We supply teaching kits to a large schools group, which reopens our contract every year.
It wants a Klann linkage walking robot that pupils build, program and take apart again.

1. Volume: 20,000 sets a year.
2. It must work with the construction system the schools already own: an 8 mm grid, layers 8 mm apart, round holes of 4.9 mm and cross axles of 4.7 mm.
3. Pupils build the walker by hand without tools. The electrical units arrive closed.
4. Order quantities shift at each renewal, so one set of spares must repair any leg, left or right, front or rear.
5. It walks at 80 mm/s or more on level classroom floors, forwards and backwards, and turns on the spot.
6. It steps over cables and books up to 25 mm thick.
7. While walking it stays within 400 mm long, 550 mm wide and 250 mm high. With cells it weighs no more than 1.1 kg.
8. It runs at 9 V on AA cells, up to 14.5 mm across and 50.5 mm long. Pupils must not get at the cells without a tool, and nothing that holds the cover may get lost.
9. A leg that is blocked, or forced by hand, must damage nothing. The robot must walk again afterwards without repair.
10. Pupils load programs by USB and reach the keys and display from above while the robot stands. Cables use 6P6C modular plugs.
11. It notices an obstacle ahead and tells which side it is on.
12. The maker is a plastics moulder. Its toolroom builds moulds with two slides at most, and a small bench crew closes the electrical units.

## Design

## What the legs must carry

I size for the full 1.1 kg, or 10.8 N. In the worst ordinary step, one foot lands with half of that, 5.4 N. The second case is a blocked leg, where the drive sets the load and so has to limit it.

## A leg made of straight rows

With every Klann length a whole number of 8 mm pitches, plain beams can form the leg. The crank is 24 mm. The connecting bar has its elbow at 56 mm and its knee at 104 mm. The rockers are 32 and 48 mm, the thigh 80 mm and the shank 112 mm. A leg for the other end is the same one turned about.

Followed through a turn, the foot pushes from about 159 to 50 mm ahead of the crankshaft, a stride of 109 mm. It lifts 44 mm on the way back. The body dips about 5 mm when one set of legs takes over from the other.

| Choice | Taken | Rejected | Why it loses |
|---|---|---|---|
| Legs per side | Four, on two throws 180° apart | Two, on one throw | The feet are up for about half the turn, 39 mm up at the lowest crank position, so that side would fall |
| Connecting bar | Straight | Bent at the elbow | It needs its own mould and its own spare |
| Crankshaft | Built up, open at each throw | Through shaft with eccentrics | The bars sweep over the axis; a disc round a 4.7 mm shaft at 24 mm throw exceeds 52 mm |
| Steering | One motor per side | One motor for both | Turning on the spot would need a reversing gearbox |
| Overload | Slipping clutch | Current limit alone | It does nothing for a leg forced by hand |

## Frames and rods

Each side has three frames, with their rails 64, 116 and 184 mm from the middle. The first throw lies between the inner two and the second between the outer two. Four tubes, 4.76 mm across and 432 mm long, run through all the frames. They tie the body together and serve as the rocker pivots, with 0.14 mm of play in the 4.9 mm holes. Loose sleeves set the spacing. Collars snap into grooves in the rods from the side.

Thirteen-hole braces square the inner and outer frames. Their diagonal is 8 by 9 pitches, or 96.3 mm, and a standard beam gives 96.0 mm. They get their own mould, because 0.3 mm is more than the pins' play.

## Torque at the crankshaft

Just after landing, the foot path falls about 25 mm per radian of crank. That asks for 5.4 N × 0.025 m = 0.135 N m, friction apart.

The bought motor has a 36:1 gearbox. Its port is limited to 0.45 A, of which 0.08 A is idling current. At 8.8 mN m/A and 70 %, the output gives 0.37 × 8.8 × 36 × 0.7 = 82 mN m, which is too little. A 5:1 gear stage at 85 % raises it to 0.35 N m. The rated 0.2 N m at 30 rpm takes 0.29 A.

Eight teeth driving forty directly would put the motor 24 mm from the crankshaft, over the controller's keys. A 24-tooth idler moves it out to 48 mm. The motors then lie across the two ends of the body, with 72 mm between their cases.

A finger drawn in between the gears is held by the motor, and the clutch does not free it: 0.082 N m at the pinion's radius of 4 mm is about 20 N. So a guard runs round all three gears, 0.8 mm off their teeth, and fills the notches over and under each mesh. The gaps that stay there are less than 3 mm wide. The guard also spaces the motor beam from its bearers, and their pins hold it.

## Letting go before something breaks

The 40-tooth wheel rides on a fluted hub. Two leaves across its rim each press a 45° nose into a flute, with about 11 N at full lift. With a friction of 0.2 the noses hold 2 × 11 × 1.5 × 8 mm = 0.26 N m. Rubbing on the hub brings this to about 0.28 N m. I estimate 0.22 to 0.35 N m over the tolerances, and 38 MPa in the axles' fillets at 0.28 N m (47 at 0.35 N m), where they bear 60. These figures still need testing.

Both throws lie behind the clutch, so a slip leaves that side's legs in step with each other. A stiff clutch may stall the motor instead, which puts 0.45² × 9 = 1.8 W into the winding. A cut-out against the motor can then opens at 70 °C and resets itself.

## Materials and moulds

| Pieces | Material | Process and what it asks |
|---|---|---|
| Beams, braces, blocks, crank plates, bushes, gear guards | ABS | Moulded. Beams part at half thickness, with 0.6° draft and pockets that leave a 1.4 mm web |
| Snap pins | Acetal | Moulded with two core slides; hollow, with slit ends |
| Axles, crank pins | PBT-GF30 | Moulded; 0.8 mm fillets between the ribs |
| Collars, washers, sleeves | Acetal | Moulded, parted at half length |
| Motor output hubs, encoder wheels | Acetal | Moulded |
| Pinion, wheel / idler, clutch hub | Acetal / PA6 | Moulded; unlike plastics at every rubbing pair |
| Rods | Three brass C260, one aluminium 6061-T6 | Sawn tube, ends and grooves turned |
| Controller, motor and sensor cases, lamp hood | ABS | Moulded; one open side each for the core |
| Sensor window | PC | Moulded; clear to infrared |
| Key mat | Silicone | Moulded |
| Cell contacts | Brass C260, nickel-plated | Stamped |
| Boards | FR4 | Populated boards |

The 15-hole beam appears 34 times in a robot, which makes 680,000 a year from one shape.

The motors with gearboxes, cells, display, loudspeaker, sockets, cut-outs, light gates, infrared lamp and receivers, contact springs, thermal pads, inserts, screws and cables with plugs are bought.

## Controller, cells and cables

The controller hangs under the frame, which keeps the cells low. Six AA cells lie in a bay 51.6 mm wide at 15 mm pitch. Two captive screws hold the cover. The USB socket is a mini-B, 7.7 mm wide, which passes the case's 8.6 mm opening; a USB-C socket, about 9 mm wide, would not.

The sensor's lamp shines straight ahead. One receiver would notice an obstacle but not tell its side, so two stand beside the lamp, turned 20° outward. Each still sees half as well at 25° off its axis, so both see what lies in the middle, and one sees more of what lies to its side.

Three flat six-core cables run from the controller to the two motors and the sensor. All these units sit on the frame, so no cable crosses a moving joint.

## Building it and getting back in

1. Pin the angle beams and their packers to the closed controller. Add one inner frame with its hangers, motor, gears and gear guard, then the two cross beams, then the other inner frame.
2. Slide the four rods through.
3. On each side, working outward, fit a throw with two legs, the middle frame, the second throw with two legs, the inner collars, the outer frame and its end collars.
4. Pin on the sensor and plug in the cables.

To reach an inner leg, a pupil must first take off the outer frame, the outer legs and the middle frame. I accept that in exchange for rods supported at three places on each side.

## Check against the brief

| Need | Verdict |
|---|---|
| 20,000 sets | Moulded families suit it; not costed |
| Grid and axles | Met in holes and axles: 8 mm, 4.9 mm, 4.7 mm. The 2 mm washers set legs and middle frames off the 8 mm layers; the buyer must accept this, or 8 mm spacers must replace them, with longer rods and axles |
| No tools for the walker | Drawn for it, with pins, push fits and snap collars; not shown until hand forces are worked out and tested |
| One set of leg spares | Met: all eight legs use the same pieces |
| 80 mm/s, turning | 2 × 109 mm × 0.5 turns/s = 109 mm/s; grip, walking backwards and turning to be tested |
| 25 mm obstacles | Feet lift 44 mm and the belly clears about 31 mm at its lowest; to be tested, as a foot may land on the obstacle |
| Size | Met: about 353 × 456 × 215 mm of 400 × 550 × 250 mm, over the leg corners, rod ends and raised hips |
| 1.1 kg | By estimate 0.96 kg with lithium cells and about 1.01 kg with alkaline ones; to be weighed |
| 9 V, AA cells, cover | Met: six lithium cells give 6 × 1.5 = 9 V; the contacts leave 52.4 − 0.5 − 1.2 = 50.7 mm for 50.5 mm, at 15 mm pitch for 14.5 mm; the captive screws need a screwdriver |
| Blocked or forced leg | To be tested |
| Keys, display, USB, plugs | Plugs met: 6P6C. The rear upper rod hides about 5 mm of the display from straight above, which is read at a slant. The USB socket is fitted, but its plug goes in from the left, 160 mm in under the frames, through a passage about 80 mm high; to be tested with pupils. Fingers reach the front keys at a slant past the front upper rod, with about 15 mm of room at the foremost; to be tested with pupils |
| Obstacle and its side | To be tested: one lamp, and two receivers turned 20° outward to tell the side. The lamp sits about 190 mm up; what it notices lower down must be worked out, and the sensor lowered if that falls short |
| Two slides at most | Met: pins, bushes, cross blocks and controller base take two, the rest fewer |
| Small bench crew | 16 screws close a set's four units, the battery cover's two included; bench time not worked out |

Weak spots:

- At the top of its tolerance the clutch only matches the motor's limit; its leaves must be thinned or held closer.
- A slip shifts the crank against the motor's encoder by steps of 60°; programs must not rely on the crank's angle.
- The links are unguarded and can pinch. The gear guards leave the gears' faces open, where the wheel's pin bosses pass the beams and can catch a fingertip. Before release to pupils these faces need covers, which the model still lacks, and the force with which the legs close on a finger must be worked out, measured and made harmless.
- The sensor's cross beam is a standard beam, and I estimate that it yields under a knock of about 21 N; it must be doubled or strengthened before release.
- The case moulds have some steep shut-offs and sharp inside corners, which are still in the model. The toolroom must settle their angles and radii before it cuts steel.

design.py (build123d, millimetres) builds the pieces and their assembly, and ends with product, the parts list, where each made piece names the folder of its shop programs. Its other words: bodies: what moves as one, the first standing still; joins: how the copies of a body hold; joints: a tree, each at 0 in the pose drawn; flexible: thin and springy; loops: pins that close a linkage; couples: gears, screws, belts and cables; cables: drawn only; order: each copy with the way it comes from, and how far; show: about six seconds of the product at work; yearly: how many are made in a year; spec: the ratings, loads, sizes and flows of such a product; drives: what moves each axis; balances: it walks, flies, swims or balances. Part 1 of 3:

FILE: design.py
"""Eight-legged Klann walker: a construction kit of moulded beams and snap pins, with two servos and a controller."""

import cmath
import math

from build123d import *


# Kit system: 8 mm grid, 4.9 mm pin holes, cross axles of 4.8 mm less their running clearance
PITCH = 8
DRAFT = 0.6
BEAM_W, BEAM_T, PLATE_T = 7.4, 7.8, 3.9
HOLE_D, CBORE_D, CBORE_H = 4.9, 6.2, 0.8
HOLE_BOSS_D, POCKET_W, WEB_T = 7, 5, 1.4
LEAD_IN, EDGE = 0.3, 0.25  # chamfers at the mouths of holes, and round the faces of links that pass each other
PLATE_RIM, PLATE_LEDGE_T = 1.4, 1.9
BRACE_RELIEF = 0.2  # lets a brace pass the upper rod; a stock beam would rub there
PIN_D, SMOOTH_PIN_D, PIN_BORE = 4.8, 4.7, 3.1
PIN_FLANGE_D, PIN_FLANGE_L = 5.9, 1.5
PIN_BARB_D, PIN_BARB_W, PIN_TIP_D, PIN_RAMP, PIN_LAND, PIN_END_GAP = 5.5, 2.8, 4.7, 0.7, 0.1, 0.1
PIN_SLIT_W, PIN_SLIT_L = 1.6, 6.4
PIN_RIB_D, PIN_RIB_W, PIN_RIB_L = 4.94, 0.8, 3
AXLE_D, AXLE_RIB, AXLE_END_GAP, AXLE_CHAMFER = 4.7, 1.84, 0.2, 0.4
AXLE_FILLET, AXLE_STOP_L = 0.8, 1.2
CROSS_D, CROSS_SLOT = 4.68, 1.82
NIB_R, GRIP = 0.8, 0.2  # nibs are this much tighter than their shaft
BUSH_D, BUSH_WAIST_D, BUSH_FLANGE = 7.3, 6.7, 1.4
ROD_D, ROD_WALL, ROD_L, ROD_CHAMFER = 4.76, 0.7, 432, 0.3  # 3/16 inch model tube
ROD_GROOVE_D, ROD_GROOVE_W = 4.2, 1.2  # one under each collar
COLLAR_BORE, COLLAR_RIB_D, COLLAR_RIB_W = 4.85, 4.3, 1  # the bore clears the rod, and the rib lies in its groove
COLLAR_THROAT, COLLAR_THROAT_AT, COLLAR_LIP_AT, COLLAR_FLARE = 4.1, 1.4, 2.2, 25  # the open side, which snaps over the rod
WASHER_T = 2  # keeps each crank web and rocker off the frame beside it
SLEEVES = {"Thrust washer": WASHER_T, "Short sleeve": WASHER_T + PITCH, "Long sleeve": WASHER_T + 2 * PITCH}

# Gear stage
MODULE, PINION_TEETH, IDLER_TEETH, WHEEL_TEETH, PRESSURE_ANGLE = 1, 8, 24, 40, 20
PROFILE_SHIFT, BACKLASH = 0.35, 0.2  # plus on pinion and wheel, minus on the idler
PINION_TIP_D, WHEEL_FACE, WHEEL_RIM_D, IDLER_RIM_D, WHEEL_WEB = 10.4, 3.8, 35, 17.4, 1.4
WHEEL_RIB_W, WHEEL_RIB_T = 1.4, 2.8
GUARD_PLAY, GUARD_WALL = 0.8, 2.5  # round the gears' tips

# Overload clutch between gear wheel and crankshaft
# Each leaf gives 11 N at full lift; on flanks of 45 degrees, with a friction of 0.2, the two let go at 0.28 N m (0.22 to 0.35 over the tolerances).
CLUTCH_D, CLUTCH_PLAY, CLUTCH_L, CLUTCH_WALL, CLUTCH_FLUTES = 16, 0.2, 6.2, 2.2, 6
LEAF_AT, LEAF_T, LEAF_ROOM, LEAF_ROOT_R = 8.6, 1.3, 1.4, 0.5
NOSE_LIFT, NOSE_PRELOAD, NOSE_TIP_W, FLUTE_ROOT_W = 0.7, 0.05, 0.5, 0.2  # at rest the leaves are barely bent, so that they do not creep
SADDLE_W, SADDLE_WALL = 12.4, 1.6

# Klann linkage, in pitches; points are x + z j from the crankshaft
CRANK = 3
LOWER_PIVOT, UPPER_PIVOT = 7 - 2j, 3 + 7j
BAR_TO_ELBOW, BAR_TO_KNEE = 7, 13
LOWER_ROCKER, UPPER_ROCKER = 4, 6
THIGH, SHIN, SHANK, LEG_BRACE_AT = 10, 8, 14, 6
CRANK_ANGLE = {"near": 5, "far": 42}  # inner throw, seen from that side
AXIS_HEIGHT = 107.6

# Frames, in pitches; layers count outward from the middle of the body
TOP, LOW = UPPER_PIVOT.imag, LOWER_PIVOT.imag
OUTER_POST_X, BRACE_X, GANTRY_X, HANGER_X = 5, 4, 6, 4
BRACE_PITCH = math.hypot(2 * BRACE_X, TOP - LOW) * PITCH / 12  # a stock beam would be strained by 0.3 mm
WASHER = WASHER_T / PITCH
OUTER_RAILS, MIDDLE_RAILS, INNER_RAILS = 23, 14 + 2 * WASHER, 8
THROW_WEBS = {"inner": 10 + WASHER, "outer": 16 + 3 * WASHER}  # each throw fills this layer and the next three
GEAR_LAYER, MOTOR_BEAM_LAYER = 6, 5
IDLER_X = MODULE * (WHEEL_TEETH + IDLER_TEETH) / 2 / PITCH
MOTOR_X = IDLER_X + MODULE * (IDLER_TEETH + PINION_TEETH) / 2 / PITCH  # beyond the controller's keys and display
HANGER_FOOT = -8
GANTRY_TOP = 9
UPPER_REAR, LOWER_REAR = -UPPER_PIVOT.conjugate(), -LOWER_PIVOT.conjugate()
ROCKER_LAYERS = {UPPER_PIVOT: 2, UPPER_REAR: 1, LOWER_PIVOT: 1, LOWER_REAR: 2}  # each rocker's middle, from its throw's first web
RODS = {"Brass rod": (LOWER_PIVOT, 218), "Rear brass rod": (UPPER_REAR, 230), "Aluminium rod": (LOWER_REAR, 206)}  # pivot, and mm from the body's middle to the near end

# Screws, boards and ports of the electric units
SCREW_D, SCREW_HEAD_D, SCREW_HEAD_H, SCREW_CLEAR, SCREW_PILOT, BOSS_D = 2.2, 4.2, 1.8, 2.4, 1.75, 4.4
SCREW_LENGTHS = {"Short screw": 6.5, "Case screw": 9.5, "Servo screw": 16}
PILOT_DEPTH, BOARD_T, RIB, GAP = 8.4, 1.6, 1.2, 0.1
SOCKET_L, SOCKET_W, SOCKET_H = 13, 12.2, 12  # 6P6C modular jack
SOCKET_PEGS, SOCKET_PEG_D = [(-6, 6), (-6, -6)], 2.3
SOCKET_PINS, SOCKET_PIN_D = [(-10.84 + 2.54 * (k % 2), 2.55 - 1.02 * k) for k in range(6)], 0.9
PLUG_L, PLUG_W, PLUG_H, PLUG_DEPTH, PLUG_Z = 13, 9.65, 6.6, 9, 5
CABLE_T, FLEX_T = 2.2, 0.3

# Controller: z = 0 is the seam between base and lid
CASE_L, CASE_W, CASE_R, CASE_WALL, CASE_SEAM_Z = 109.8, 71.8, 4, 1.8, -40
BASE_H, BASE_FLOOR, LID_H, LID_EDGE_R, LIP_H = 27.9, 1.6, 11.5, 2.5, 1.2
CASE_HOLES = [(HANGER_X, 0), (HANGER_X, 1), (HANGER_X - 1, 0), (HANGER_X - 2, 0)]  # pitches, up from the hangers' feet
CASE_HOLE_Z = HANGER_FOOT * PITCH - CASE_SEAM_Z
GRILLE_SLOTS, GRILLE_PITCH, GRILLE_SLOT_W, GRILLE_Z = (9, 15, 17, 15, 9), 3, 1.3, -16
CASE_SCREW_X, CASE_SCREW_Y, WELL_D, WELL_FLOOR = 38.8, 31.6, 4.7, 2
COVER_L, COVER_W, COVER_H, COVER_WALL, COVER_SCREW_X = 107, 68, 3, 1.4, 50
COVER_BOSS_D, COVER_BOSS_H, COVER_HOLE_D, INSERT_D, INSERT_L = 5.8, 6.2, 1.8, 3, 4
CAPTIVE_D, CAPTIVE_PITCH, CAPTIVE_L, CAPTIVE_THREAD_L, CAPTIVE_NECK_D, CAPTIVE_HEAD_D, CAPTIVE_HEAD_H = 2, 0.4, 8, 3, 1.4, 4, 1.6  # M2
CELL_D, CELL_L, CELL_PITCH, CELL_Z = 14.3, 50.3, 15, -20.6  # IEC FR6 (AA)
TRAY_L, TRAY_W, TRAY_H, TRAY_WALL = 93.8, 55.8, 14.4, 1.3
BAY_L, BAY_W, BAY_NOTCH_W = 90.4, 51.6, 6  # the largest IEC R6 cell, 14.5 x 50.5, swings in
CONTACT_T, CONTACT_H, CONTACT_Y, CONTACT_Z = 0.25, 12.8, 26.2, -19.8
END_CONTACT_W, TAIL_W, TAIL_TOP, TAIL_HOLE_D = 11.6, 1.4, 14.6, 1.7
CONTACT_BARB, CONTACT_BARB_L, CONTACT_BARB_Z = 0.35, 1.5, 2
GROOVE_H, GROOVE_LIP, GROOVE_LIP_T = 9, 0.7, 0.9
DIMPLE_D, DIMPLE_H = 3, 0.5  # its top lies 0.5 behind the lips, and the shortest IEC R6 pip is 1.0
SPRING_D, SPRING_TIP_D, SPRING_WIRE, SPRING_FREE = 9, 4, 0.6, 6  # conical; it nests down to two wires
SPRING_FITTED = 2 * CONTACT_Y - DIMPLE_H - CELL_L
MAIN_BOARD_L, MAIN_BOARD_W, MAIN_BOARD_R, MAIN_BOARD_Z = 105.6, 67.4, 3, -8
PORT_PITCH, PORT_X, USB_W = 15.4, 54.7, 8.6
USB_SOCKET_L, USB_SOCKET_W, USB_SOCKET_H, USB_SHELL_T, USB_DEPTH = 9.2, 7.7, 3.9, 0.4, 7  # mini-B
TRAY_POSTS = [(x, y) for x in (-24, 16.7) for y in (-12, 12)]
DISPLAY_X, DISPLAY_L, DISPLAY_W, DISPLAY_T, WINDOW_L, WINDOW_W = -17, 38, 52, 3, 32, 45
KEYS, KEY_SIDE, KEY_RISE, MAT_T = [(22, 0), (11.5, 0), (32.5, 0), (22, 12), (22, -12), (10, -21)], 7, 1.5, 1
MAT_FROM, MAT_TO, MAT_PEGS, MAT_PEG_D, SWITCH_H = (4.5, -27), (38, 18), [(31, 13), (31, -21), (11, 13)], 2.4, 13.1
DISPLAY_PLUG_X, FLEX_LOOP_R = -35, 2
SPEAKER_D, SPEAKER_T, SPEAKER_Y, SPEAKER_Z, SPEAKER_LEAD_X = 17, 3.4, -32.1, -17.2, 2.1

# Servo: the output is on the Y axis and z = 0 is its seam
SERVO_L, SERVO_W, SERVO_WALL, SERVO_R, SERVO_BASE_H, SERVO_CAP_H = 71.8, 23.6, 1.5, 2, 19.8, 10.2
SERVO_SCREWS, SERVO_BOSS_D, SERVO_RIB = [(x, y) for x in (-9, 9) for y in (-17.5, 16.2)], 4.8, 1.6  # the rear bosses stand between the can and the encoder wheel
HUB_D, HUB_BORE, HUB_FLANGE_D, HUB_FLANGE_Y, HUB_FLANGE_T, HUB_END = 7, 7.3, 9, -26.3, 1.4, -23.3
REDUCER_D, REDUCER_FROM, REDUCER_RATIO, OUTPUT_D, OUTPUT_FLAT = 12, -23, 36, 3, 1
CAN_D, CAN_FLATS, CAN_FROM, CAN_TO, ROTOR_SHAFT_D = 20, 15, -11, 14, 2
CAN_TAGS, CAN_TAG_D = [(-2.1, 12.6), (2.1, 12.6)], 0.85
ENCODER_Y, ENCODER_D, ENCODER_T, ENCODER_SLOTS, ENCODER_SLOT_L, ENCODER_HUB_D, ENCODER_HUB_L = 18.5, 13.8, 1, 12, 1.7, 5.4, 3
FORK_L, FORK_W, FORK_H, FORK_GAP, FORK_FLOOR = 5.5, 4, 4, 3, 1.5
ENCODER_BOARD_Z, ENCODER_BOARD_FROM, ENCODER_BOARD_STEP, ENCODER_BOARD_W = -10.5, 4, 21, (13, 19.8)
CUTOUT_L, CUTOUT_W, CUTOUT_T, CUTOUT_Y, HEAT_PAD_T = 7, 3.8, 1, 7, 0.5  # the pad is squeezed to 0.4 between the cut-out and the can's steel
SERVO_PORT_X, TAIL_LUG_X = -1.7, 2 * PITCH  # the port is off centre, so that its plug passes the other side's motor beam

# Infrared sensor: it looks along Z, with Y up and the middle hole of its lug on the Z axis
SENSOR_L, SENSOR_W, SENSOR_H, SENSOR_BOTTOM, SENSOR_WALL, SENSOR_R = 31, 23.6, 20.8, 4.2, 1.5, 2.5
HEAD_L, HEAD_W, HEAD_H, HEAD_SCREW_X = 11.5, 40, 22, 15.4
SENSOR_BOARD_W, SENSOR_BOARD_FRONT_W, SENSOR_BOARD_STEP, SENSOR_BOARD_Y, SENSOR_RAIL = 19.6, 30, 0.5, 8.2, 1.8
LAMP_D, LAMP_L, LAMP_FLANGE_D, LAMP_FLANGE_T, LAMP_LEAD, LAMP_LEAD_L, LEAD_PITCH = 3, 5.3, 3.8, 1, 0.5, 4.2, 2.54  # T-1 diode
HOOD_D, HOOD_BORE, HOOD_DEPTH, HOOD_FLOOR, HOOD_LEAD_HOLE = 6.2, 4, 6.5, 1.2, 1
HOOD_NOTCH_W, HOOD_NOTCH_AT = 6.8, 3.2  # in the board
RECEIVER_L, RECEIVER_W, RECEIVER_H, RECEIVER_EYE_R, RECEIVER_EYE_Z = 2.6, 4.4, 5.7, 1.2, 3.5
RECEIVER_X, RECEIVER_Y, RECEIVER_TURN = 6, 8.5, 20  # on the board, between the hood and the head's screws


def pin_hole_profile():
    """Half section of a counterbored pin hole about X; it is narrowest in the middle, where the core pins meet."""
    end, floor, slope = BEAM_T / 2, BEAM_T / 2 - CBORE_H, math.tan(math.radians(DRAFT))
    mouth = HOLE_D / 2 + slope * (floor - LEAD_IN)
    half = [(end, 0), (end, CBORE_D / 2), (floor, CBORE_D / 2 - slope * CBORE_H), (floor, mouth + LEAD_IN), (floor - LEAD_IN, mouth)]
    return half + [(0, HOLE_D / 2)] + [(-x, r) for x, r in reversed(half)]


def pin_hole(axis=Axis.X):
    with BuildPart() as cutter:
        with BuildSketch(Plane.XY if axis == Axis.X else Plane.ZX):
            Polygon(*pin_hole_profile(), align=None)
        revolve(axis=axis)
    return cutter.part


def face_edges(part):
    """The edges round a flat piece's two faces."""
    levels = part.edges().group_by(Axis.Z)
    return levels[0] + levels[-1]


def web_pockets(pitch):
    """What is cored out of both faces of a beam between two holes."""
    face = Plane.XY.offset(BEAM_T / 2)
    with BuildPart() as pockets:
        with BuildSketch(face):
            Rectangle(pitch, POCKET_W)
        extrude(amount=(BEAM_T - WEB_T) / 2, dir=(0, 0, -1), taper=DRAFT)
        with BuildSketch(face.offset(-CBORE_H)):
            with GridLocations(pitch, 0, 2, 1):
                Circle(HOLE_BOSS_D / 2)
        extrude(amount=BEAM_T / 2, dir=(0, 0, -1), taper=-DRAFT, mode=Mode.SUBTRACT)
        mirror(about=Plane.XY)
    return pockets.part


def perforated(holes, inside_corner=None):
    """A beam through the given hole centres."""
    spans = [Location((a + b) / 2, math.degrees(math.atan2((b - a).Y, (b - a).X))) for a, b in zip(holes, holes[1:])]
    pitch = (holes[1] - holes[0]).length
    pockets = web_pockets(pitch)
    with BuildPart() as beam:
        with BuildSketch() as outline:
            with Locations(*spans):
                SlotCenterToCenter(pitch, BEAM_W)
            if inside_corner:
                fillet(outline.vertices().sort_by_distance(inside_corner)[0], LEAD_IN)
        extrude(amount=BEAM_T / 2, taper=DRAFT, both=True)
        chamfer(face_edges(beam), EDGE)
        with Locations(*holes):
            add(pin_hole(Axis.Z), mode=Mode.SUBTRACT)
        with Locations(*spans):
            add(pockets, mode=Mode.SUBTRACT)
    return beam.part


def make_beam(count):
    return perforated([Vector(k * PITCH, 0) for k in range(count)])


def make_frame_brace():
    slope = math.atan2(TOP - LOW, 2 * BRACE_X)
    along, across = PITCH * math.cos(slope), PITCH * math.sin(slope)
    with BuildPart() as brace:
        add(perforated([Vector(k * BRACE_PITCH, 0) for k in range(13)]))
        with BuildSketch():
            with Locations(*[(x, y) for x in (along, 12 * BRACE_PITCH - along) for y in (-across, across)]):
                Circle(across - BEAM_W / 2 + BRACE_RELIEF)
        extrude(amount=BEAM_T / 2, taper=-DRAFT, both=True, mode=Mode.SUBTRACT)
    return brace.part


def make_angle_beam():
    """3 x 5 holes, with the corner hole at the origin."""
    return perforated([Vector(k * PITCH, 0) for k in (4, 3, 2, 1, 0)] + [Vector(0, k * PITCH) for k in (1, 2)], (BEAM_W / 2, BEAM_W / 2))


def make_spacer():
    """A beam of one hole."""
    with BuildPart() as spacer:
        with BuildSketch():
            Circle(BEAM_W / 2)
        extrude(amount=BEAM_T / 2, taper=DRAFT, both=True)
        add(pin_hole(Axis.Z), mode=Mode.SUBTRACT)
    return spacer.part


def make_cross_block():
    """Two pin holes along Z, and a third across them along Y."""
    pockets = web_pockets(PITCH)
    with BuildPart() as block:
        with BuildSketch():
            with Locations((PITCH, 0)):
                SlotCenterToCenter(2 * PITCH, BEAM_W)
            with Locations((2 * PITCH, 0)):
                Rectangle(BEAM_W, BEAM_T)
        extrude(amount=BEAM_T / 2, taper=DRAFT, both=True)
        with Locations(*[Location((x, 0, 0), (0, 90, 0)) for x in (0, PITCH)], Location((2 * PITCH, 0, 0), (0, 0, 90))):
            add(pin_hole(), mode=Mode.SUBTRACT)
        with Locations((PITCH / 2, 0)):
            add(pockets, mode=Mode.SUBTRACT)
    return block.part


def snap_pin(layers, diameter, ribs):
    """A hollow pin along X with its flange at the origin: one layer toward -X, the others toward +X. Each end is slit; its barbs lead in at 30 degrees and hold at 45."""
    ends = (-PITCH + PIN_END_GAP, (layers - 1) * PITCH - PIN_END_GAP)
    middle, crest, root = sum(ends) / 2, PIN_BARB_D / 2, diameter / 2 - LEAD_IN - GAP

    def end_profile(tip):
        flange = math.copysign(PIN_FLANGE_L / 2, tip)
        nose = [(tip, diameter / 2 - LEAD_IN), (tip - math.copysign(LEAD_IN, tip), diameter / 2)]
        return [(middle, PIN_BORE / 2 - abs(tip - middle) * math.tan(math.radians(DRAFT))), (tip, PIN_BORE / 2), *nose, (flange, diameter / 2), (flange, PIN_FLANGE_D / 2)]

    with BuildPart() as barb:
        with BuildSketch():
            Polygon((0, root), (0, PIN_TIP_D / 2), (-PIN_RAMP, crest), (-PIN_RAMP - PIN_LAND, crest), (root - crest - PIN_RAMP - PIN_LAND, root), align=None)
        revolve(axis=Axis.X)
        Box(PITCH, 2 * PIN_BARB_D, PIN_BARB_W, mode=Mode.INTERSECT)
    with BuildPart() as pin:
        with BuildSketch():
            Polygon(*end_profile(ends[0]), *reversed(end_profile(ends[1])[1:]), align=None)
        revolve(axis=Axis.X)
        with Locations(Location((ends[0], 0, 0), 180), (ends[1], 0)):
            add(barb.part)
        if ribs:
            with Locations(*[((k - 0.5) * PITCH, side * (PIN_RIB_D - PIN_RIB_W) / 2) for k in range(layers) for side in (1, -1)]):
                Box(PIN_RIB_L, PIN_RIB_W, PIN_RIB_W)
        with BuildSketch():
            with Locations(*[(tip, 0) for tip in ends]):
                SlotOverall(2 * PIN_SLIT_L, PIN_SLIT_W)
        extrude(amount=PIN_FLANGE_D, both=True, mode=Mode.SUBTRACT)
    return pin.part


def make_short_pin():
    return snap_pin(2, PIN_D, ribs=True)


def make_long_pin():
    return snap_pin(3, PIN_D, ribs=True)


def make_pivot_pin():
    return snap_pin(3, SMOOTH_PIN_D, ribs=False)


def cross(diameter, rib, corner=0):
    with BuildSketch() as section:
        Rectangle(2 * diameter, rib)
        Rectangle(rib, 2 * diameter)
        if corner:
            fillet(section.vertices().sort_by_distance((0, 0, 0))[:4], corner)
        Circle(diameter / 2, mode=Mode.INTERSECT)
    return section.sketch


def cross_bore(grow=0):
    return cross(CROSS_D + 2 * grow, CROSS_SLOT + 2 * grow, AXLE_FILLET - grow)


def cross_mouth():
    """The lead-in of a cross hole that runs down from z = 0."""
    with BuildPart() as mouth:
        with BuildSketch():
            add(cross_bore(LEAD_IN))
        extrude(amount=LEAD_IN + GAP, dir=(0, 0, -1), taper=45)
    return mouth.part


def both_faces(length):
    return Location((0, 0, length / 2)), Location((0, 0, -length / 2), (180, 0, 0))


def round_mouth(diameter):
    """The lead-in of a round hole that runs down from z = 0."""
    with BuildPart() as mouth:
        Cone(diameter / 2 - LEAD_IN, diameter / 2 + LEAD_IN, 2 * LEAD_IN, align=(Align.CENTER, Align.CENTER, Align.MAX))
    return mouth.part


def nibbed(section, shaft_d, count):
    """A hole of this section along Z, with nibs at z = 0 that grip its shaft."""
    with BuildPart() as cutter:
        with BuildSketch():
            add(section)
        extrude(amount=BEAM_T, both=True)
        with PolarLocations((shaft_d - GRIP) / 2 + NIB_R, count):
            Sphere(NIB_R, mode=Mode.SUBTRACT)
    return cutter.part


def cross_hole(length=BEAM_T):
    with BuildPart() as cutter:
        add(nibbed(cross_bore(), AXLE_D, 4))
        with Locations(*both_faces(length)):
            add(cross_mouth())
    return cutter.part


def axle_seat(layers):
    """From an axle's middle to the inner face of a crank web; the axle's end then lies just under the web's outer face."""
    return (layers / 2 - 0.75) * PITCH - PLATE_T / 2


def make_axle(layers, stops=()):
    """A cross axle along X, about its middle. stops: the ends, 1 or -1, that take a crank web; the grooves are filled behind it."""
    length, seat = layers * PITCH - 2 * AXLE_END_GAP, axle_seat(layers)
    with BuildPart() as axle:
        Cylinder(AXLE_D / 2, length, rotation=(0, 90, 0))
        chamfer(axle.edges().filter_by(GeomType.CIRCLE), AXLE_CHAMFER)
        with BuildPart(mode=Mode.SUBTRACT):
            with BuildSketch(Plane.YZ):
                with GridLocations(AXLE_D + AXLE_RIB, AXLE_D + AXLE_RIB, 2, 2):
                    RectangleRounded(AXLE_D, AXLE_D, AXLE_FILLET)
            extrude(amount=length, both=True)
            for end in stops:
                with Locations((end * (seat - AXLE_STOP_L / 2), 0)):
                    Box(AXLE_STOP_L, 3 * AXLE_D, 3 * AXLE_D, mode=Mode.SUBTRACT)
    return axle.part


def make_axle_4():
    return make_axle(4)


def make_axle_6():
    return make_axle(6, stops=(1,))


def make_crank_pin():
    return make_axle(4, stops=(-1, 1))


def make_middle_axle():
    return make_axle(4 + 2 * WASHER, stops=(-1, 1))


def make_bush():
    """Grips a cross axle along X."""
    end, step = BEAM_T / 2, BEAM_T / 2 - BUSH_FLANGE
    half = [(end, 0), (end, BUSH_D / 2), (step, BUSH_D / 2), (step - LEAD_IN, BUSH_WAIST_D / 2)]
    with BuildPart() as bush:
        with BuildSketch():
            Polygon(*half, *[(-x, r) for x, r in reversed(half)], align=None)
        revolve(axis=Axis.X)
        with Locations(Plane.YZ):
            add(cross_hole(), mode=Mode.SUBTRACT)
    return bush.part


def make_collar(length=BEAM_T):
    """Open toward +X. It snaps onto a support rod from the side, and the rib in its middle lies in the rod's groove."""
    lip = COLLAR_THROAT / 2 + (COLLAR_LIP_AT - COLLAR_THROAT_AT) * math.tan(math.radians(COLLAR_FLARE))
    mouth = [(0, COLLAR_THROAT / 2), (COLLAR_THROAT_AT, COLLAR_THROAT / 2), (COLLAR_LIP_AT, lip), (COLLAR_LIP_AT, BUSH_D), (BUSH_D, BUSH_D)]
    with BuildPart() as collar:
        with BuildSketch():
            Circle(BUSH_D / 2)
            Circle(COLLAR_RIB_D / 2, mode=Mode.SUBTRACT)
        extrude(amount=length / 2, taper=DRAFT)
        with BuildSketch(Plane.XY.offset(COLLAR_RIB_W / 2)):
            Circle(COLLAR_BORE / 2)
        extrude(amount=length / 2, taper=-DRAFT, mode=Mode.SUBTRACT)
        with BuildSketch():
            Polygon(*[(x, -y) for x, y in mouth], *mouth[::-1], align=None)
        extrude(amount=length / 2, taper=-DRAFT, mode=Mode.SUBTRACT)
        mirror(about=Plane.XY)
    return collar.part


def make_end_collar():
    return make_collar(PLATE_T)


def make_sleeve(piece):
    """Slides freely over a rod or an axle; it is drafted from its middle, inside and out."""
    end = SLEEVES[piece] / 2
    taper = end * math.tan(math.radians(DRAFT))
    mouth = HOLE_D / 2 + taper
    with BuildPart() as sleeve:
        with BuildSketch(Plane.XZ):
            Polygon((HOLE_D / 2, 0), (BUSH_D / 2, 0), (BUSH_D / 2 - taper, end), (mouth + EDGE, end), (mouth, end - EDGE), align=None)
        revolve(axis=Axis.Z)
        mirror(about=Plane.XY)
    return sleeve.part


def rod_collars(at):
    """One side's collars on the rod at this pivot, each with its layer: one closes the rockers' stack, and the others keep the outer frame."""
    collars = [("Rod collar", THROW_WEBS["outer"] + ROCKER_LAYERS[at] + 2)]
    if at != UPPER_REAR:  # the frame's brace leaves no room on this rod
        collars.append(("Rod collar", OUTER_RAILS - 1))
    if at.imag == LOW:
        collars.append(("End collar", OUTER_RAILS + 0.75))
    return collars


def rod_grooves(piece):
    """The middle of each groove, from the rod's near end."""
    at, middle = RODS[piece]
    return sorted(middle + way * layer * PITCH for way, seen in ((-1, at), (1, -at.conjugate())) for _, layer in rod_collars(seen))


def make_rod(piece):
    with BuildPart() as rod:
        with BuildSketch():
            Circle(ROD_D / 2)
            Circle(ROD_D / 2 - ROD_WALL, mode=Mode.SUBTRACT)
        extrude(amount=ROD_L)
        chamfer(rod.edges().filter_by(GeomType.CIRCLE).group_by(SortBy.RADIUS)[-1], ROD_CHAMFER)
        with BuildSketch(Plane.XZ):
            with Locations(*[(ROD_GROOVE_D / 2, z) for z in rod_grooves(piece)]):
                Rectangle(ROD_WALL, ROD_GROOVE_W, align=(Align.MIN, Align.CENTER))
        revolve(axis=Axis.Z, mode=Mode.SUBTRACT)
    return rod.part


def make_crank_plate():
    """Thin 3 x 5 quarter ellipse with a ledge inside its rim. The crankshaft's cross hole is the origin, the crank pin's lies on +X."""
    corner, long, short, r = -PITCH, (CRANK + 1) * PITCH, 2 * PITCH, BEAM_W / 2
    keyed = [(corner, 0), (0, 0), (CRANK * PITCH, 0), (corner, short)]
    plain = [Location((PITCH, 0)), Location((2 * PITCH, 0)), Location((corner, PITCH, 0), 90)]
    between = [Location((corner + (k + 0.5) * PITCH, 0, 0)) for k in range(CRANK + 1)] + [Location((corner, (k + 0.5) * PITCH, 0), 90) for k in range(2)]

    def window(grow):
        with BuildSketch() as opening:
            with Locations((corner, 0)):
                Ellipse(long + grow, short + grow)
            with Locations((corner + r, r)):
                Rectangle(long, long, align=Align.MIN, mode=Mode.INTERSECT)
            fillet(opening.vertices(), 1)
        return opening.sketch

    with BuildPart() as pocket:
        with BuildSketch(Plane.XY.offset(WEB_T / 2)):
            Rectangle(PITCH, POCKET_W - 2 * LEAD_IN)
            with GridLocations(PITCH, 0, 2, 1):
                Circle(HOLE_BOSS_D / 2, mode=Mode.SUBTRACT)
        extrude(amount=PLATE_T / 2)
        mirror(about=Plane.XY)
    with BuildPart() as plate:
        with BuildSketch():
            with Locations((corner, 0)):
                Ellipse(long + r, short + r)
                Rectangle(2 * long, 2 * long, align=Align.MIN, mode=Mode.INTERSECT)
                SlotCenterPoint((long / 2, 0), (0, 0), BEAM_W)
                SlotCenterPoint((0, short / 2), (0, 0), BEAM_W)
            add(window(r - PLATE_RIM), mode=Mode.SUBTRACT)
        extrude(amount=PLATE_T / 2, both=True)
        chamfer(face_edges(plate), EDGE)
        with BuildSketch():
            add(window(r - PLATE_RIM / 2))
            add(window(0), mode=Mode.SUBTRACT)
        extrude(amount=PLATE_LEDGE_T / 2, both=True)
        with Locations(*between):
            add(pocket.part, mode=Mode.SUBTRACT)
        with Locations(*keyed):
            add(cross_hole(PLATE_T), mode=Mode.SUBTRACT)
        with Locations(*[spot * face for spot in plain for face in both_faces(PLATE_T)]):
            CounterBoreHole(HOLE_D / 2, CBORE_D / 2, CBORE_H)
            Box(PITCH, POCKET_W - 2 * LEAD_IN, 2 * CBORE_H, mode=Mode.SUBTRACT)  # a rim between counterbore and pocket would not fill
    return plate.part


def gear_outline(teeth, shift, tip_r):
    """Involute teeth, the first on +X."""
    alpha = math.radians(PRESSURE_ANGLE)
    pitch_r = MODULE * teeth / 2
    base_r, root_r = pitch_r * math.cos(alpha), pitch_r + MODULE * (shift - 1.25)
    involute = lambda a: math.tan(a) - a
    at_base = (MODULE * (math.pi / 2 + 2 * shift * math.tan(alpha)) - BACKLASH / 2) / (2 * pitch_r) + involute(alpha)
    start_r = max(base_r, root_r)
    flank = [(r, at_base - involute(math.acos(min(base_r / r, 1)))) for r in (start_r, (start_r + tip_r) / 2, tip_r)]
    with BuildSketch() as outline:
        with BuildLine():
            for k in range(teeth):
                point = lambda r, a: Vector(r, 0).rotate(Axis.Z, 360 * k / teeth + math.degrees(a))
                for way in (-1, 1):
                    ThreePointArc(*[point(r, way * a) for r, a in flank])
                    if start_r > root_r:
                        Line(point(root_r, way * at_base), point(start_r, way * at_base))
                Line(point(tip_r, -flank[2][1]), point(tip_r, flank[2][1]))
                Line(point(root_r, flank[0][1]), point(root_r, 2 * math.pi / teeth - flank[0][1]))
        make_face()
    return outline.sketch


def make_pinion():
    with BuildPart() as pinion:
        with BuildSketch():
            add(gear_outline(PINION_TEETH, PROFILE_SHIFT, PINION_TIP_D / 2))
        extrude(amount=BEAM_T / 2, both=True)
        add(cross_hole(), mode=Mode.SUBTRACT)
    return pinion.part


def webbed_gear(teeth, shift, rim_d, keyed, plain):
    """Teeth on a thin web, with a boss round each cross hole and pin hole."""
    with BuildPart() as gear:
        with BuildSketch():
            add(gear_outline(teeth, shift, MODULE * (teeth / 2 + 1 + shift)))
            Circle(rim_d / 2, mode=Mode.SUBTRACT)
        extrude(amount=WHEEL_FACE / 2, both=True)
        Cylinder(rim_d / 2, WHEEL_WEB)
        with BuildSketch():
            with Locations(*plain, *keyed):
                Circle(HOLE_BOSS_D / 2)
        extrude(amount=BEAM_T / 2, both=True)
        with Locations(*plain):
            Hole(HOLE_D / 2)
        with Locations(*keyed):
            add(cross_hole(), mode=Mode.SUBTRACT)
    return gear.part


def quartered(*spots):
    """Points in half pitches, mirrored into all four quarters."""
    return [(a * u * PITCH / 2, b * v * PITCH / 2) for u, v in spots for a in (1, -1) for b in (1, -1)]


def make_idler_gear():
    return webbed_gear(IDLER_TEETH, -PROFILE_SHIFT, IDLER_RIM_D, [(0, 0)], quartered((1, 1)))


def clutch_wedge(lift, tip_w):
    """A nose or a flute with flanks of 45 degrees, which points to the axis from +Y; lift: how far under the hub's round it is as wide as a nose's tip."""
    apex = CLUTCH_D / 2 - lift - NOSE_TIP_W / 2
    return [(-tip_w / 2, apex + tip_w / 2), (tip_w / 2, apex + tip_w / 2), (LEAF_AT - apex, LEAF_AT), (apex - LEAF_AT, LEAF_AT)]


def make_gear_wheel():
    """It rides on the clutch hub in a saddle, whose floor lies toward -Z. Two leaves span its rim, each with a nose that sits in one of the hub's flutes."""
    bore_r, rim_r, floor = (CLUTCH_D + CLUTCH_PLAY) / 2, WHEEL_RIM_D / 2, Plane.XY.offset(WHEEL_WEB - BEAM_T / 2)
    window = LEAF_AT + LEAF_T + LEAF_ROOM - SADDLE_W / 2
    with BuildSketch() as inside_rim:
        Circle(rim_r)
        with GridLocations(0, 2 * LEAF_AT + LEAF_T, 1, 2):
            Rectangle(WHEEL_RIM_D, LEAF_T, mode=Mode.SUBTRACT)
        with PolarLocations(0, 2):
            Polygon(*clutch_wedge(NOSE_LIFT, NOSE_TIP_W), align=None, mode=Mode.SUBTRACT)
        fillet([corner for corner in inside_rim.vertices() if abs(corner.Y) > CLUTCH_D / 2], LEAF_ROOT_R)
    with BuildPart() as wheel:
        # Rim, leaves and noses
        with BuildSketch():
            add(gear_outline(WHEEL_TEETH, PROFILE_SHIFT, MODULE * (WHEEL_TEETH / 2 + 1 + PROFILE_SHIFT)))
            add(inside_rim.sketch, mode=Mode.SUBTRACT)
        extrude(amount=WHEEL_FACE / 2, both=True)
        # Web, with a window round each leaf; four pin holes on the kit's grid, each with a boss and a rib to the rim
        with BuildSketch():
            Circle(rim_r + LEAD_IN)
            with GridLocations(0, SADDLE_W + window, 1, 2):
                Rectangle(WHEEL_RIM_D, window, mode=Mode.SUBTRACT)
        extrude(amount=WHEEL_WEB / 2, both=True)
        with BuildSketch():
            with GridLocations(0, PITCH, 1, 2):
                Rectangle(WHEEL_RIM_D, WHEEL_RIB_W)
        extrude(amount=WHEEL_RIB_T / 2, both=True)
        with Locations(*quartered((3, 1))):
            Cylinder(HOLE_BOSS_D / 2, BEAM_T)
            Hole(HOLE_D / 2)
        # Saddle, and the hole that the axle passes
        with BuildSketch(Plane.XY.offset(-BEAM_T / 2)):
            Circle(bore_r + SADDLE_WALL)
            Rectangle(WHEEL_RIM_D, SADDLE_W, mode=Mode.INTERSECT)
        extrude(amount=(BEAM_T + WHEEL_FACE) / 2)
        with BuildSketch(floor):
            Circle(bore_r)
            Rectangle(WHEEL_RIM_D, SADDLE_W + 2 * GAP, mode=Mode.INTERSECT)
        extrude(amount=BEAM_T, mode=Mode.SUBTRACT)
        with Locations(floor):
            Hole(HOLE_D / 2)
            add(round_mouth(HOLE_D), mode=Mode.SUBTRACT)
    return wheel.part


def make_clutch_hub():
    """Keyed on the crankshaft. In a jam the gear wheel's noses ride out of its flutes, and the wheel turns on it."""
    with BuildPart() as hub:
        Cylinder(CLUTCH_D / 2, CLUTCH_L)
        chamfer(hub.edges().filter_by(GeomType.CIRCLE), LEAD_IN)
        with BuildSketch():
            with PolarLocations(0, CLUTCH_FLUTES):
                Polygon(*clutch_wedge(NOSE_LIFT - NOSE_PRELOAD, FLUTE_ROOT_W), align=None)
        extrude(amount=CLUTCH_L / 2, both=True, mode=Mode.SUBTRACT)
        with BuildSketch(Plane.XY.offset(WHEEL_WEB / 2), Plane.YX.offset(WHEEL_WEB / 2)):
            Circle(CLUTCH_D / 2 - CLUTCH_WALL)
            Circle(HOLE_BOSS_D / 2, mode=Mode.SUBTRACT)
        extrude(amount=CLUTCH_L / 2, mode=Mode.SUBTRACT)
        add(cross_hole(CLUTCH_L), mode=Mode.SUBTRACT)
    return hub.part


def make_gear_guard():
    """A wall round all three gears, which fills the notches over and under their meshes; it also spaces the motor beam from its bearers. The gear wheel's axis is the origin."""
    near_end, far_end = (1 - MOTOR_X) * PITCH, (MOTOR_X + 2) * PITCH
    tips = [(0, MODULE * (WHEEL_TEETH / 2 + 1 + PROFILE_SHIFT)), (IDLER_X * PITCH, MODULE * (IDLER_TEETH / 2 + 1 - PROFILE_SHIFT)), (MOTOR_X * PITCH, PINION_TIP_D / 2)]
    rooms = [(x, r + GUARD_PLAY) for x, r in tips]
    with BuildPart() as guard:
        with BuildSketch():
            with Locations(((near_end + far_end) / 2, 0)):
                Rectangle(far_end - near_end, GUARD_WALL)
        extrude(amount=BEAM_T / 2, taper=DRAFT, both=True)
        for x, r in [*[(x, r + GUARD_WALL) for x, r in rooms], (near_end, BEAM_W / 2), (far_end, BEAM_W / 2)]:
            with BuildSketch():
                with Locations((x, 0)):
                    Circle(r)
            extrude(amount=BEAM_T / 2, taper=DRAFT, both=True)
        for x, r in rooms:
            with BuildSketch():
                with Locations((x, 0)):
                    Circle(r)
            extrude(amount=BEAM_T / 2, taper=-DRAFT, both=True, mode=Mode.SUBTRACT)
        with Locations((near_end, 0), (far_end, 0)):
            add(pin_hole(Axis.Z), mode=Mode.SUBTRACT)
    return guard.part


def rounded_block(length, width, corner, height, edge=0, centre=(0, 0)):
    """A drafted block from z = 0 to height, up or down, with its far edge rounded."""
    with BuildPart() as block:
        with BuildSketch():
            with Locations(centre):
                RectangleRounded(length, width, corner)
        extrude(amount=abs(height), dir=(0, 0, math.copysign(1, height)), taper=DRAFT)
        if edge:
            fillet(block.edges().group_by(Axis.Z)[-1 if height > 0 else 0], edge)
    return block.part


def cored_hole(diameter, depth):
    """Runs down from z = 0 and narrows by the core pin's draft."""
    with BuildPart() as core:
        with BuildSketch():
            Circle(diameter / 2)
        extrude(amount=depth, dir=(0, 0, -1), taper=DRAFT)
    return core.part


def tapping_screw(length):
    with BuildPart() as screw:
        with BuildSketch(Plane.XZ):
            r, head = SCREW_D / 2, SCREW_HEAD_D / 2
            Polygon((0, -length), (0.2, -length), (r, 0.8 * SCREW_D - length), (r, 0), (head, 0), (head, 1), (1.4, SCREW_HEAD_H), (0, SCREW_HEAD_H), align=None)
        revolve(axis=Axis.Z)
        with BuildSketch(Plane.XY.offset(SCREW_HEAD_H)):
            add(cross(2.2, 0.5))
        extrude(amount=-0.9, mode=Mode.SUBTRACT)
    return screw.part


def make_cover_screw():
    """Captive: its thread is driven through the cover's small hole once, and its neck then turns freely there."""
    with BuildPart() as screw:
        with BuildSketch(Plane.XZ):
            r, neck, head, thread = CAPTIVE_D / 2, CAPTIVE_NECK_D / 2, CAPTIVE_HEAD_D / 2, CAPTIVE_THREAD_L - CAPTIVE_L
            Polygon((0, -CAPTIVE_L), (neck, -CAPTIVE_L), (r, r - neck - CAPTIVE_L), (r, thread), (neck, thread), (neck, 0), (head, 0), (head, 0.7), (1.2, CAPTIVE_HEAD_H), (0, CAPTIVE_HEAD_H), align=None)
        revolve(axis=Axis.Z)
        with BuildSketch(Plane.XY.offset(CAPTIVE_HEAD_H)):
            add(cross(2, 0.5))
        extrude(amount=-0.9, mode=Mode.SUBTRACT)
    return screw.part


def make_insert():
    with BuildPart() as insert:
        with BuildSketch():
            Circle(INSERT_D / 2)
            Circle(CAPTIVE_D / 2, mode=Mode.SUBTRACT)
        extrude(amount=-INSERT_L)
    return insert.part


def make_socket():
    """Its mouth is at x = 0 and looks along +X; it stands on z = 0."""
    with BuildPart() as socket:
        Box(SOCKET_L, SOCKET_W, SOCKET_H, align=(Align.MAX, Align.CENTER, Align.MIN))
        with Locations((0, 0, PLUG_Z)):
            Box(2 * (PLUG_DEPTH + GAP), PLUG_W + 2 * GAP, PLUG_H + 2 * GAP, mode=Mode.SUBTRACT)
        with BuildSketch(Plane.XZ):
            Polygon((0, 8), (0, 9.7), (-1.5, 9.7), (-1.5, 10.8), (-PLUG_DEPTH, 10.8), (-PLUG_DEPTH, 8), align=None)
        extrude(amount=2, both=True, mode=Mode.SUBTRACT)
        with BuildSketch():
            with Locations(*SOCKET_PEGS):
                Circle(SOCKET_PEG_D / 2 - GAP)
            with Locations(*SOCKET_PINS):
                Circle(SOCKET_PIN_D / 2 - GAP)
        extrude(amount=-BOARD_T - 1)
    return socket.part


def make_usb_socket():
    """Its mouth is at x = 0 and looks along +X; it stands on z = 0."""
    with BuildPart() as socket:
        Box(USB_SOCKET_L, USB_SOCKET_W, USB_SOCKET_H, align=(Align.MAX, Align.CENTER, Align.MIN))
        with Locations((0, 0, USB_SOCKET_H / 2)):
            Box(2 * USB_DEPTH, USB_SOCKET_W - 2 * USB_SHELL_T, USB_SOCKET_H - 2 * USB_SHELL_T, mode=Mode.SUBTRACT)
    return socket.part


def make_plug():
    """Drawn where it sits in a socket."""
    top = PLUG_Z + PLUG_H / 2
    with BuildPart() as plug:
        with Locations((PLUG_L / 2 - PLUG_DEPTH, 0, PLUG_Z)):
            Box(PLUG_L, PLUG_W, PLUG_H)
        with BuildSketch(Plane.XZ):
            Polygon((-8.5, top), (-6.5, top), (-3, 8.9), (5, 8.9), (5, 9.5), (-1.6, 9.5), (-1.6, 10.3), (-2.2, 10.3), align=None)
        extrude(amount=1.6, both=True)
    return plug.part


def board(outline, sockets, holes=(), hole_d=0):
    with BuildPart() as pcb:
        with BuildSketch():
            add(outline)
            for points, d in ((SOCKET_PEGS, SOCKET_PEG_D), (SOCKET_PINS, SOCKET_PIN_D)):
                with Locations(*[socket * Location(point) for socket in sockets for point in points]):
                    Circle(d / 2, mode=Mode.SUBTRACT)
            if holes:
                with Locations(*holes):
                    Circle(hole_d / 2, mode=Mode.SUBTRACT)
        extrude(amount=BOARD_T)
    return pcb.part


# ---- Controller ----
CASE_SCREWS = [(a * CASE_SCREW_X, b * CASE_SCREW_Y) for a in (-1, 1) for b in (-1, 1)]
COVER_SCREWS = [(-COVER_SCREW_X, 0), (COVER_SCREW_X, 0)]
PORTS = [Location((end * PORT_X, (k - 1.5) * PORT_PITCH, 0), 90 - 90 * end) for end in (-1, 1) for k in range(4)]  # motors at -x, sensors at +x
CELL_X = [(k - 2.5) * CELL_PITCH for k in range(6)]
TAILS = [(x, -CONTACT_Y - CONTACT_T / 2) for x in (CELL_X[-1], CELL_X[0])]  # plus, minus
SPEAKER_LEADS = [(way * SPEAKER_LEAD_X, SPEAKER_Y + SPEAKER_T / 2 + 0.4) for way in (-1, 1)]
FLOOR_Z, BOARD_TOP, CEILING_Z = BASE_FLOOR - BASE_H, MAIN_BOARD_Z + BOARD_T, LID_H - CASE_WALL
CONTACT_SPOTS = {
    "Link contact": [((k - 2) * CELL_PITCH, (-1) ** k) for k in range(5)],
    "Plus contact": [(CELL_X[-1], -1)],
    "Minus contact": [(CELL_X[0], -1)],
}  # x, and the side of the bay
CONTACT_W = {"Link contact": END_CONTACT_W + CELL_PITCH, "Plus contact": END_CONTACT_W, "Minus contact": END_CONTACT_W}


def port_windows(way):
    """Notches for the sockets, down into the base (-1) or up into the lid (1)."""
    with BuildPart() as windows:
        with BuildSketch(Plane.XY.offset(-way * 2 * LIP_H)):
            with Locations(*PORTS):
                Rectangle(SOCKET_L, SOCKET_W + 6 * GAP)
        extrude(amount=way * (BOARD_TOP + SOCKET_H / 2) + SOCKET_H / 2 + GAP + 2 * LIP_H, dir=(0, 0, way), taper=DRAFT)
    return windows.part


def base_body():
    """The base's outside, with the wells that its screws go up and the lead-ins for the cover's."""
    with BuildPart() as body:
        add(rounded_block(CASE_L, CASE_W, CASE_R, -BASE_H))
        with BuildSketch(Plane.XY.offset(MAIN_BOARD_Z - WELL_FLOOR)):
            with Locations(*CASE_SCREWS):
                Circle(WELL_D / 2)
        extrude(amount=-BASE_H, taper=-DRAFT, mode=Mode.SUBTRACT)
        with Locations(*[Location((x, y, -BASE_H), (180, 0, 0)) for x, y in COVER_SCREWS]):
            add(round_mouth(SCREW_CLEAR), mode=Mode.SUBTRACT)
    return body.part


def base_side_holes(side):
    """Pin holes through one side wall and, on the near side, the loudspeaker's slots."""
    wall = Plane((0, side * CASE_W / 2, 0), (1, 0, 0), (0, -1, 0))
    spots = [(way * x * PITCH, CASE_HOLE_Z + z * PITCH) for x, z in CASE_HOLES for way in (-1, 1)]
    with BuildPart() as holes:
        for d, depth in ((CBORE_D, CBORE_H), (HOLE_D, BEAM_T - CBORE_H + GAP)):
            with BuildSketch(wall):
                with Locations(*spots):
                    Circle(d / 2)
            extrude(amount=depth, both=True)
        with Locations(*[Plane((x, side * (CASE_W / 2 - CBORE_H), z), z_dir=(0, side, 0)) for x, z in spots]):
            add(round_mouth(HOLE_D))
        if side < 0:
            with BuildSketch(wall):
                for k, length in enumerate(GRILLE_SLOTS):
                    with Locations((0, GRILLE_Z + (k - 2) * GRILLE_PITCH)):
                        SlotOverall(length, GRILLE_SLOT_W)
            extrude(amount=CASE_WALL + 3 * GAP, both=True)
    return holes.part

def make_controller_base():
    floor, inside = Plane.XY.offset(FLOOR_Z), CASE_W / 2 - CASE_WALL
    boss_depth = BEAM_T - CBORE_H - LEAD_IN - 1
    boss_y = CASE_W / 2 - 1 - boss_depth / 2
    with BuildPart() as base:
        add(base_body())
        with BuildSketch():
            RectangleRounded(CASE_L - CASE_WALL - 2 * GAP, CASE_W - CASE_WALL - 2 * GAP, CASE_R - CASE_WALL / 2)
        extrude(amount=LIP_H)
        with Locations((0, 0, LIP_H)):
            add(rounded_block(CASE_L - 2 * CASE_WALL, 2 * inside, CASE_R - CASE_WALL, FLOOR_Z - LIP_H), mode=Mode.SUBTRACT)
        # Bosses behind the pin holes: a column and a row in each quarter
        for x, length, top in ((HANGER_X, 0, 1), (HANGER_X - 1.5, 1, 0)):
            with BuildSketch(floor):
                with GridLocations(2 * x * PITCH + length, 2 * boss_y, 2, 2):
                    Rectangle(length * (PITCH + 2) + BEAM_W, boss_depth)
            extrude(amount=CASE_HOLE_Z + top * PITCH + BEAM_W / 2 - FLOOR_Z, taper=DRAFT)
        with BuildSketch(floor):
            with Locations(*CASE_SCREWS):
                Circle(WELL_D / 2 + RIB + GAP)
        extrude(amount=MAIN_BOARD_Z - FLOOR_Z, taper=DRAFT)
        with BuildSketch(floor):
            with Locations(*COVER_SCREWS):
                Circle(COVER_BOSS_D / 2)
            with GridLocations(CASE_L - 2 * CASE_WALL - 1, 0, 2, 1):
                Rectangle(2, COVER_BOSS_D - 2)
        extrude(amount=COVER_BOSS_H, taper=DRAFT)
        # Guides that the loudspeaker drops into
        with BuildSketch(floor):
            for way in (-1, 1):
                out, back = SPEAKER_D / 2 + GAP, SPEAKER_Y + SPEAKER_T / 2 + GAP
                points = [(out, -inside - 0.5), (out + RIB + 0.2, -inside - 0.5), (out + RIB + 0.2, back + RIB + 0.2), (out - 3, back + RIB + 0.2), (out - 3, back), (out, back)]
                Polygon(*[(way * x, y) for x, y in points][::way], align=None)
        extrude(amount=SPEAKER_Z + 2 - FLOOR_Z, taper=DRAFT)
        add(base_body() + rounded_block(CASE_L, CASE_W, CASE_R, 2 * LIP_H), mode=Mode.INTERSECT)
        with BuildSketch(floor):
            RectangleRounded(BAY_L, BAY_W, 1)
            with Locations(*[(x, (-1) ** k * BAY_W / 2) for k, x in enumerate(CELL_X)]):
                Rectangle(BAY_NOTCH_W, 2 * (CONTACT_Y + GAP) - BAY_W)
        extrude(amount=-BASE_FLOOR, mode=Mode.SUBTRACT)
        with Locations(*[(x, y, MAIN_BOARD_Z) for x, y in CASE_SCREWS]):
            Hole(SCREW_CLEAR / 2, WELL_FLOOR)
        with Locations(*[(x, y, FLOOR_Z + COVER_BOSS_H) for x, y in COVER_SCREWS]):
            CounterBoreHole(SCREW_CLEAR / 2, INSERT_D / 2, INSERT_L)
        add(port_windows(-1), mode=Mode.SUBTRACT)
        with Locations((0, CASE_W / 2, LIP_H)):
            add(rounded_block(USB_W, 4 * CASE_WALL, 1, BOARD_TOP - 2 * GAP - LIP_H), mode=Mode.SUBTRACT)
        for side in (-1, 1):
            add(base_side_holes(side), mode=Mode.SUBTRACT)
    return base.part


def lid_body():
    return rounded_block(CASE_L, CASE_W, CASE_R, LID_H, LID_EDGE_R)


def make_controller_lid():
    ceiling = Plane.XY.offset(CEILING_Z)
    with BuildPart() as lid:
        add(lid_body())
        add(rounded_block(CASE_L - 2 * CASE_WALL, CASE_W - 2 * CASE_WALL, CASE_R - CASE_WALL, CEILING_Z, LID_EDGE_R - CASE_WALL), mode=Mode.SUBTRACT)
        with BuildSketch():
            RectangleRounded(CASE_L - CASE_WALL, CASE_W - CASE_WALL, CASE_R - CASE_WALL / 2)
        extrude(amount=LIP_H + GAP, mode=Mode.SUBTRACT)
        with BuildSketch(ceiling):
            with Locations(*CASE_SCREWS):
                Circle(BOSS_D / 2 + GAP)
        extrude(amount=BOARD_TOP - CEILING_Z, taper=DRAFT)
        with BuildSketch(ceiling):
            with GridLocations(2 * CASE_SCREW_X, CASE_W - 2 * CASE_WALL - 1, 2, 2):
                Rectangle(BOSS_D, 2)
        extrude(amount=LIP_H + 2 * GAP - CEILING_Z, taper=DRAFT)
        with BuildSketch(ceiling):
            with Locations((DISPLAY_X, 0)):
                Rectangle(DISPLAY_L + 2 * (RIB + GAP), DISPLAY_W + 2 * (RIB + GAP))
                Rectangle(DISPLAY_L + 2 * GAP, DISPLAY_W + 2 * GAP, mode=Mode.SUBTRACT)
            with Locations(*MAT_PEGS):
                Circle(MAT_PEG_D / 2)
        extrude(amount=-2)
        with BuildSketch(ceiling):
            with Locations((DISPLAY_X, 0)):
                RectangleRounded(WINDOW_L, WINDOW_W, 1)
            with Locations(*KEYS):
                RectangleRounded(KEY_SIDE + 6 * GAP, KEY_SIDE + 6 * GAP, 1.8)
        extrude(amount=CASE_WALL, mode=Mode.SUBTRACT)
        with Locations(*[Location((x, y, BOARD_TOP), (180, 0, 0)) for x, y in CASE_SCREWS]):
            add(cored_hole(SCREW_PILOT, PILOT_DEPTH), mode=Mode.SUBTRACT)
        add(port_windows(1), mode=Mode.SUBTRACT)
    return lid.part


def cover_body():
    with BuildPart() as body:
        add(rounded_block(COVER_L, COVER_W, CASE_R, -COVER_H))
        with Locations(*[(x, y, -COVER_H) for x, y in COVER_SCREWS]):
            Cylinder(WELL_D / 2, 2 * SCREW_HEAD_H, mode=Mode.SUBTRACT)
    return body.part


def make_battery_cover():
    with BuildPart() as cover:
        add(cover_body())
        with BuildSketch():
            RectangleRounded(COVER_L - 2 * COVER_WALL, COVER_W - 2 * COVER_WALL, CASE_R - COVER_WALL)
            with Locations(*COVER_SCREWS):
                Circle(WELL_D / 2 + RIB, mode=Mode.SUBTRACT)
            with GridLocations(0, CELL_L / 2, 1, 2):
                Rectangle(BAY_L - 2, RIB, mode=Mode.SUBTRACT)
        extrude(amount=COVER_WALL - COVER_H, mode=Mode.SUBTRACT)
        # Two lips locate it in the ends of the bay
        with BuildSketch(Plane.XY.offset(COVER_WALL - COVER_H)):
            with GridLocations(BAY_L - RIB - 4 * GAP, 0, 2, 1):
                Rectangle(RIB, BAY_W - 4)
        extrude(amount=COVER_H - COVER_WALL + LIP_H)
        with Locations(*COVER_SCREWS):
            Hole(COVER_HOLE_D / 2)
    return cover.part


def tray_body():
    """z = 0 is the rim that stands on the base's floor; its forks fit the cover's bosses and its posts carry the board."""
    with BuildPart() as body:
        add(rounded_block(TRAY_L, TRAY_W, 2, TRAY_H))
        with BuildSketch():
            Rectangle(2 * COVER_SCREW_X, COVER_BOSS_D + 4 * RIB)
            with Locations(*COVER_SCREWS):
                Circle(COVER_BOSS_D / 2 + GAP, mode=Mode.SUBTRACT)
        extrude(amount=TRAY_WALL)
        with BuildSketch(Plane.XY.offset(TRAY_H)):
            with Locations(*TRAY_POSTS):
                Circle(RIB)
        extrude(amount=MAIN_BOARD_Z - FLOOR_Z - TRAY_H, taper=DRAFT)
    return body.part


def make_cell_tray():
    ceiling = Plane.XY.offset(TRAY_H - TRAY_WALL)
    stem = CELL_PITCH - END_CONTACT_W - 4 * GAP
    guides = sorted({(round(x + end * (CONTACT_W[piece] + CELL_PITCH - END_CONTACT_W) / 2, 1), side) for piece, spots in CONTACT_SPOTS.items() for x, side in spots for end in (-1, 1)})
    with BuildPart() as tray:
        add(tray_body())
        add(rounded_block(TRAY_L - 2 * TRAY_WALL, TRAY_W - 2 * TRAY_WALL, 2 - TRAY_WALL, TRAY_H - TRAY_WALL), mode=Mode.SUBTRACT)
        # T-shaped guides hold both edges of each contact against the wall, and its barbs bite into their stems
        with BuildSketch(ceiling):
            with Locations(*[(x, side * (CONTACT_Y + GAP)) for x, side in guides]):
                Rectangle(stem, RIB)
            with Locations(*[(x, side * (CONTACT_Y - (GAP + GROOVE_LIP_T) / 2)) for x, side in guides]):
                Rectangle(CELL_PITCH - END_CONTACT_W + 2 * GROOVE_LIP, GROOVE_LIP_T)
        extrude(amount=-GROOVE_H, taper=DRAFT)
        add(tray_body(), mode=Mode.INTERSECT)
        # Ribs between the cells
        with BuildSketch(ceiling):
            with GridLocations(CELL_PITCH, 0, 5, 1):
                Rectangle(RIB, BAY_W - 1)
        extrude(amount=-2.9)
        # Saddles that the cells lie in
        with BuildSketch(ceiling):
            with GridLocations(0, CELL_L / 2, 1, 2):
                Rectangle(TRAY_L - TRAY_WALL, RIB + GAP)
        extrude(amount=-CELL_D / 3, taper=DRAFT)
        with BuildSketch(Plane.XZ):
            with Locations(*[(x, CELL_Z - FLOOR_Z) for x in CELL_X]):
                Circle(CELL_D / 2 + GAP)
        extrude(amount=CELL_L / 3, both=True, mode=Mode.SUBTRACT)
        with BuildSketch(ceiling):
            with Locations(*[(x, y + 0.35) for x, y in TAILS]):
                Rectangle(TAIL_W + 1, 1)
        extrude(amount=TRAY_WALL, mode=Mode.SUBTRACT)
    return tray.part


def contact_edge(piece, way):
    """One side of a contact, upward; its barb slides up the guide and holds against the way back."""
    x, half = way * CONTACT_W[piece] / 2, CONTACT_H / 2
    return [(x, -half), (x, CONTACT_BARB_Z), (x + way * CONTACT_BARB, CONTACT_BARB_Z), (x, CONTACT_BARB_Z + CONTACT_BARB_L), (x, half)]


def contact_tail(piece):
    """The two end contacts have a tail that reaches the board."""
    half = CONTACT_H / 2
    return [] if piece == "Link contact" else [(-TAIL_W / 2, half), (-TAIL_W / 2, TAIL_TOP), (TAIL_W / 2, TAIL_TOP), (TAIL_W / 2, half)]


def contact_dimples(piece):
    """One on each cell's axis, so that a plate serves either way round: a pip bears on it, or a spring stands round it."""
    reach = (CONTACT_W[piece] - END_CONTACT_W) / 2
    return [(x, CELL_Z - CONTACT_Z) for x in ((-reach, reach) if reach else (0,))]


def make_contact(piece):
    """The face toward the cells is z = 0."""
    with BuildPart() as contact:
        with BuildSketch():
            Polygon(*contact_edge(piece, 1), *contact_tail(piece)[::-1], *contact_edge(piece, -1)[::-1], align=None)
        extrude(amount=-CONTACT_T)
        for z, mode in ((0, Mode.ADD), (-CONTACT_T, Mode.SUBTRACT)):
            with Locations(*[(x, y, z) for x, y in contact_dimples(piece)]):
                Cone(DIMPLE_D / 2 + DIMPLE_H, DIMPLE_D / 2, DIMPLE_H, align=(Align.CENTER, Align.CENTER, Align.MIN), mode=mode)
    return contact.part


def make_cell_spring():
    base, tip = SPRING_D / 2, SPRING_TIP_D / 2
    with BuildPart() as spring:
        with BuildSketch(Plane.XZ):
            Polygon((base - SPRING_WIRE, 0), (base, 0), (tip, SPRING_FITTED), (tip - SPRING_WIRE, SPRING_FITTED), align=None)
        revolve(axis=Axis.Z)
    return spring.part


def make_cell():
    with BuildPart() as cell:
        Cylinder(CELL_D / 2, CELL_L - 1.2, align=(Align.CENTER, Align.CENTER, Align.MIN))
        chamfer(cell.edges().filter_by(GeomType.CIRCLE), 0.4)
        Cylinder(2.55, CELL_L, align=(Align.CENTER, Align.CENTER, Align.MIN))
    return cell.part


def main_board_outline():
    with BuildSketch() as outline:
        RectangleRounded(MAIN_BOARD_L, MAIN_BOARD_W, MAIN_BOARD_R)
        with GridLocations(2 * CASE_SCREW_X, MAIN_BOARD_W, 2, 2):
            SlotCenterToCenter(MAIN_BOARD_W - 2 * CASE_SCREW_Y, SCREW_CLEAR, rotation=90, mode=Mode.SUBTRACT)
    return outline.sketch


def make_main_board():
    return board(main_board_outline(), PORTS, TAILS, TAIL_HOLE_D)


def make_display():
    with BuildPart() as display:
        Box(DISPLAY_L, DISPLAY_W, DISPLAY_T, align=(Align.CENTER, Align.CENTER, Align.MAX))
        with BuildSketch():
            RectangleRounded(WINDOW_L - 4 * GAP, WINDOW_W - 4 * GAP, 1)
        extrude(amount=1)
    return display.part
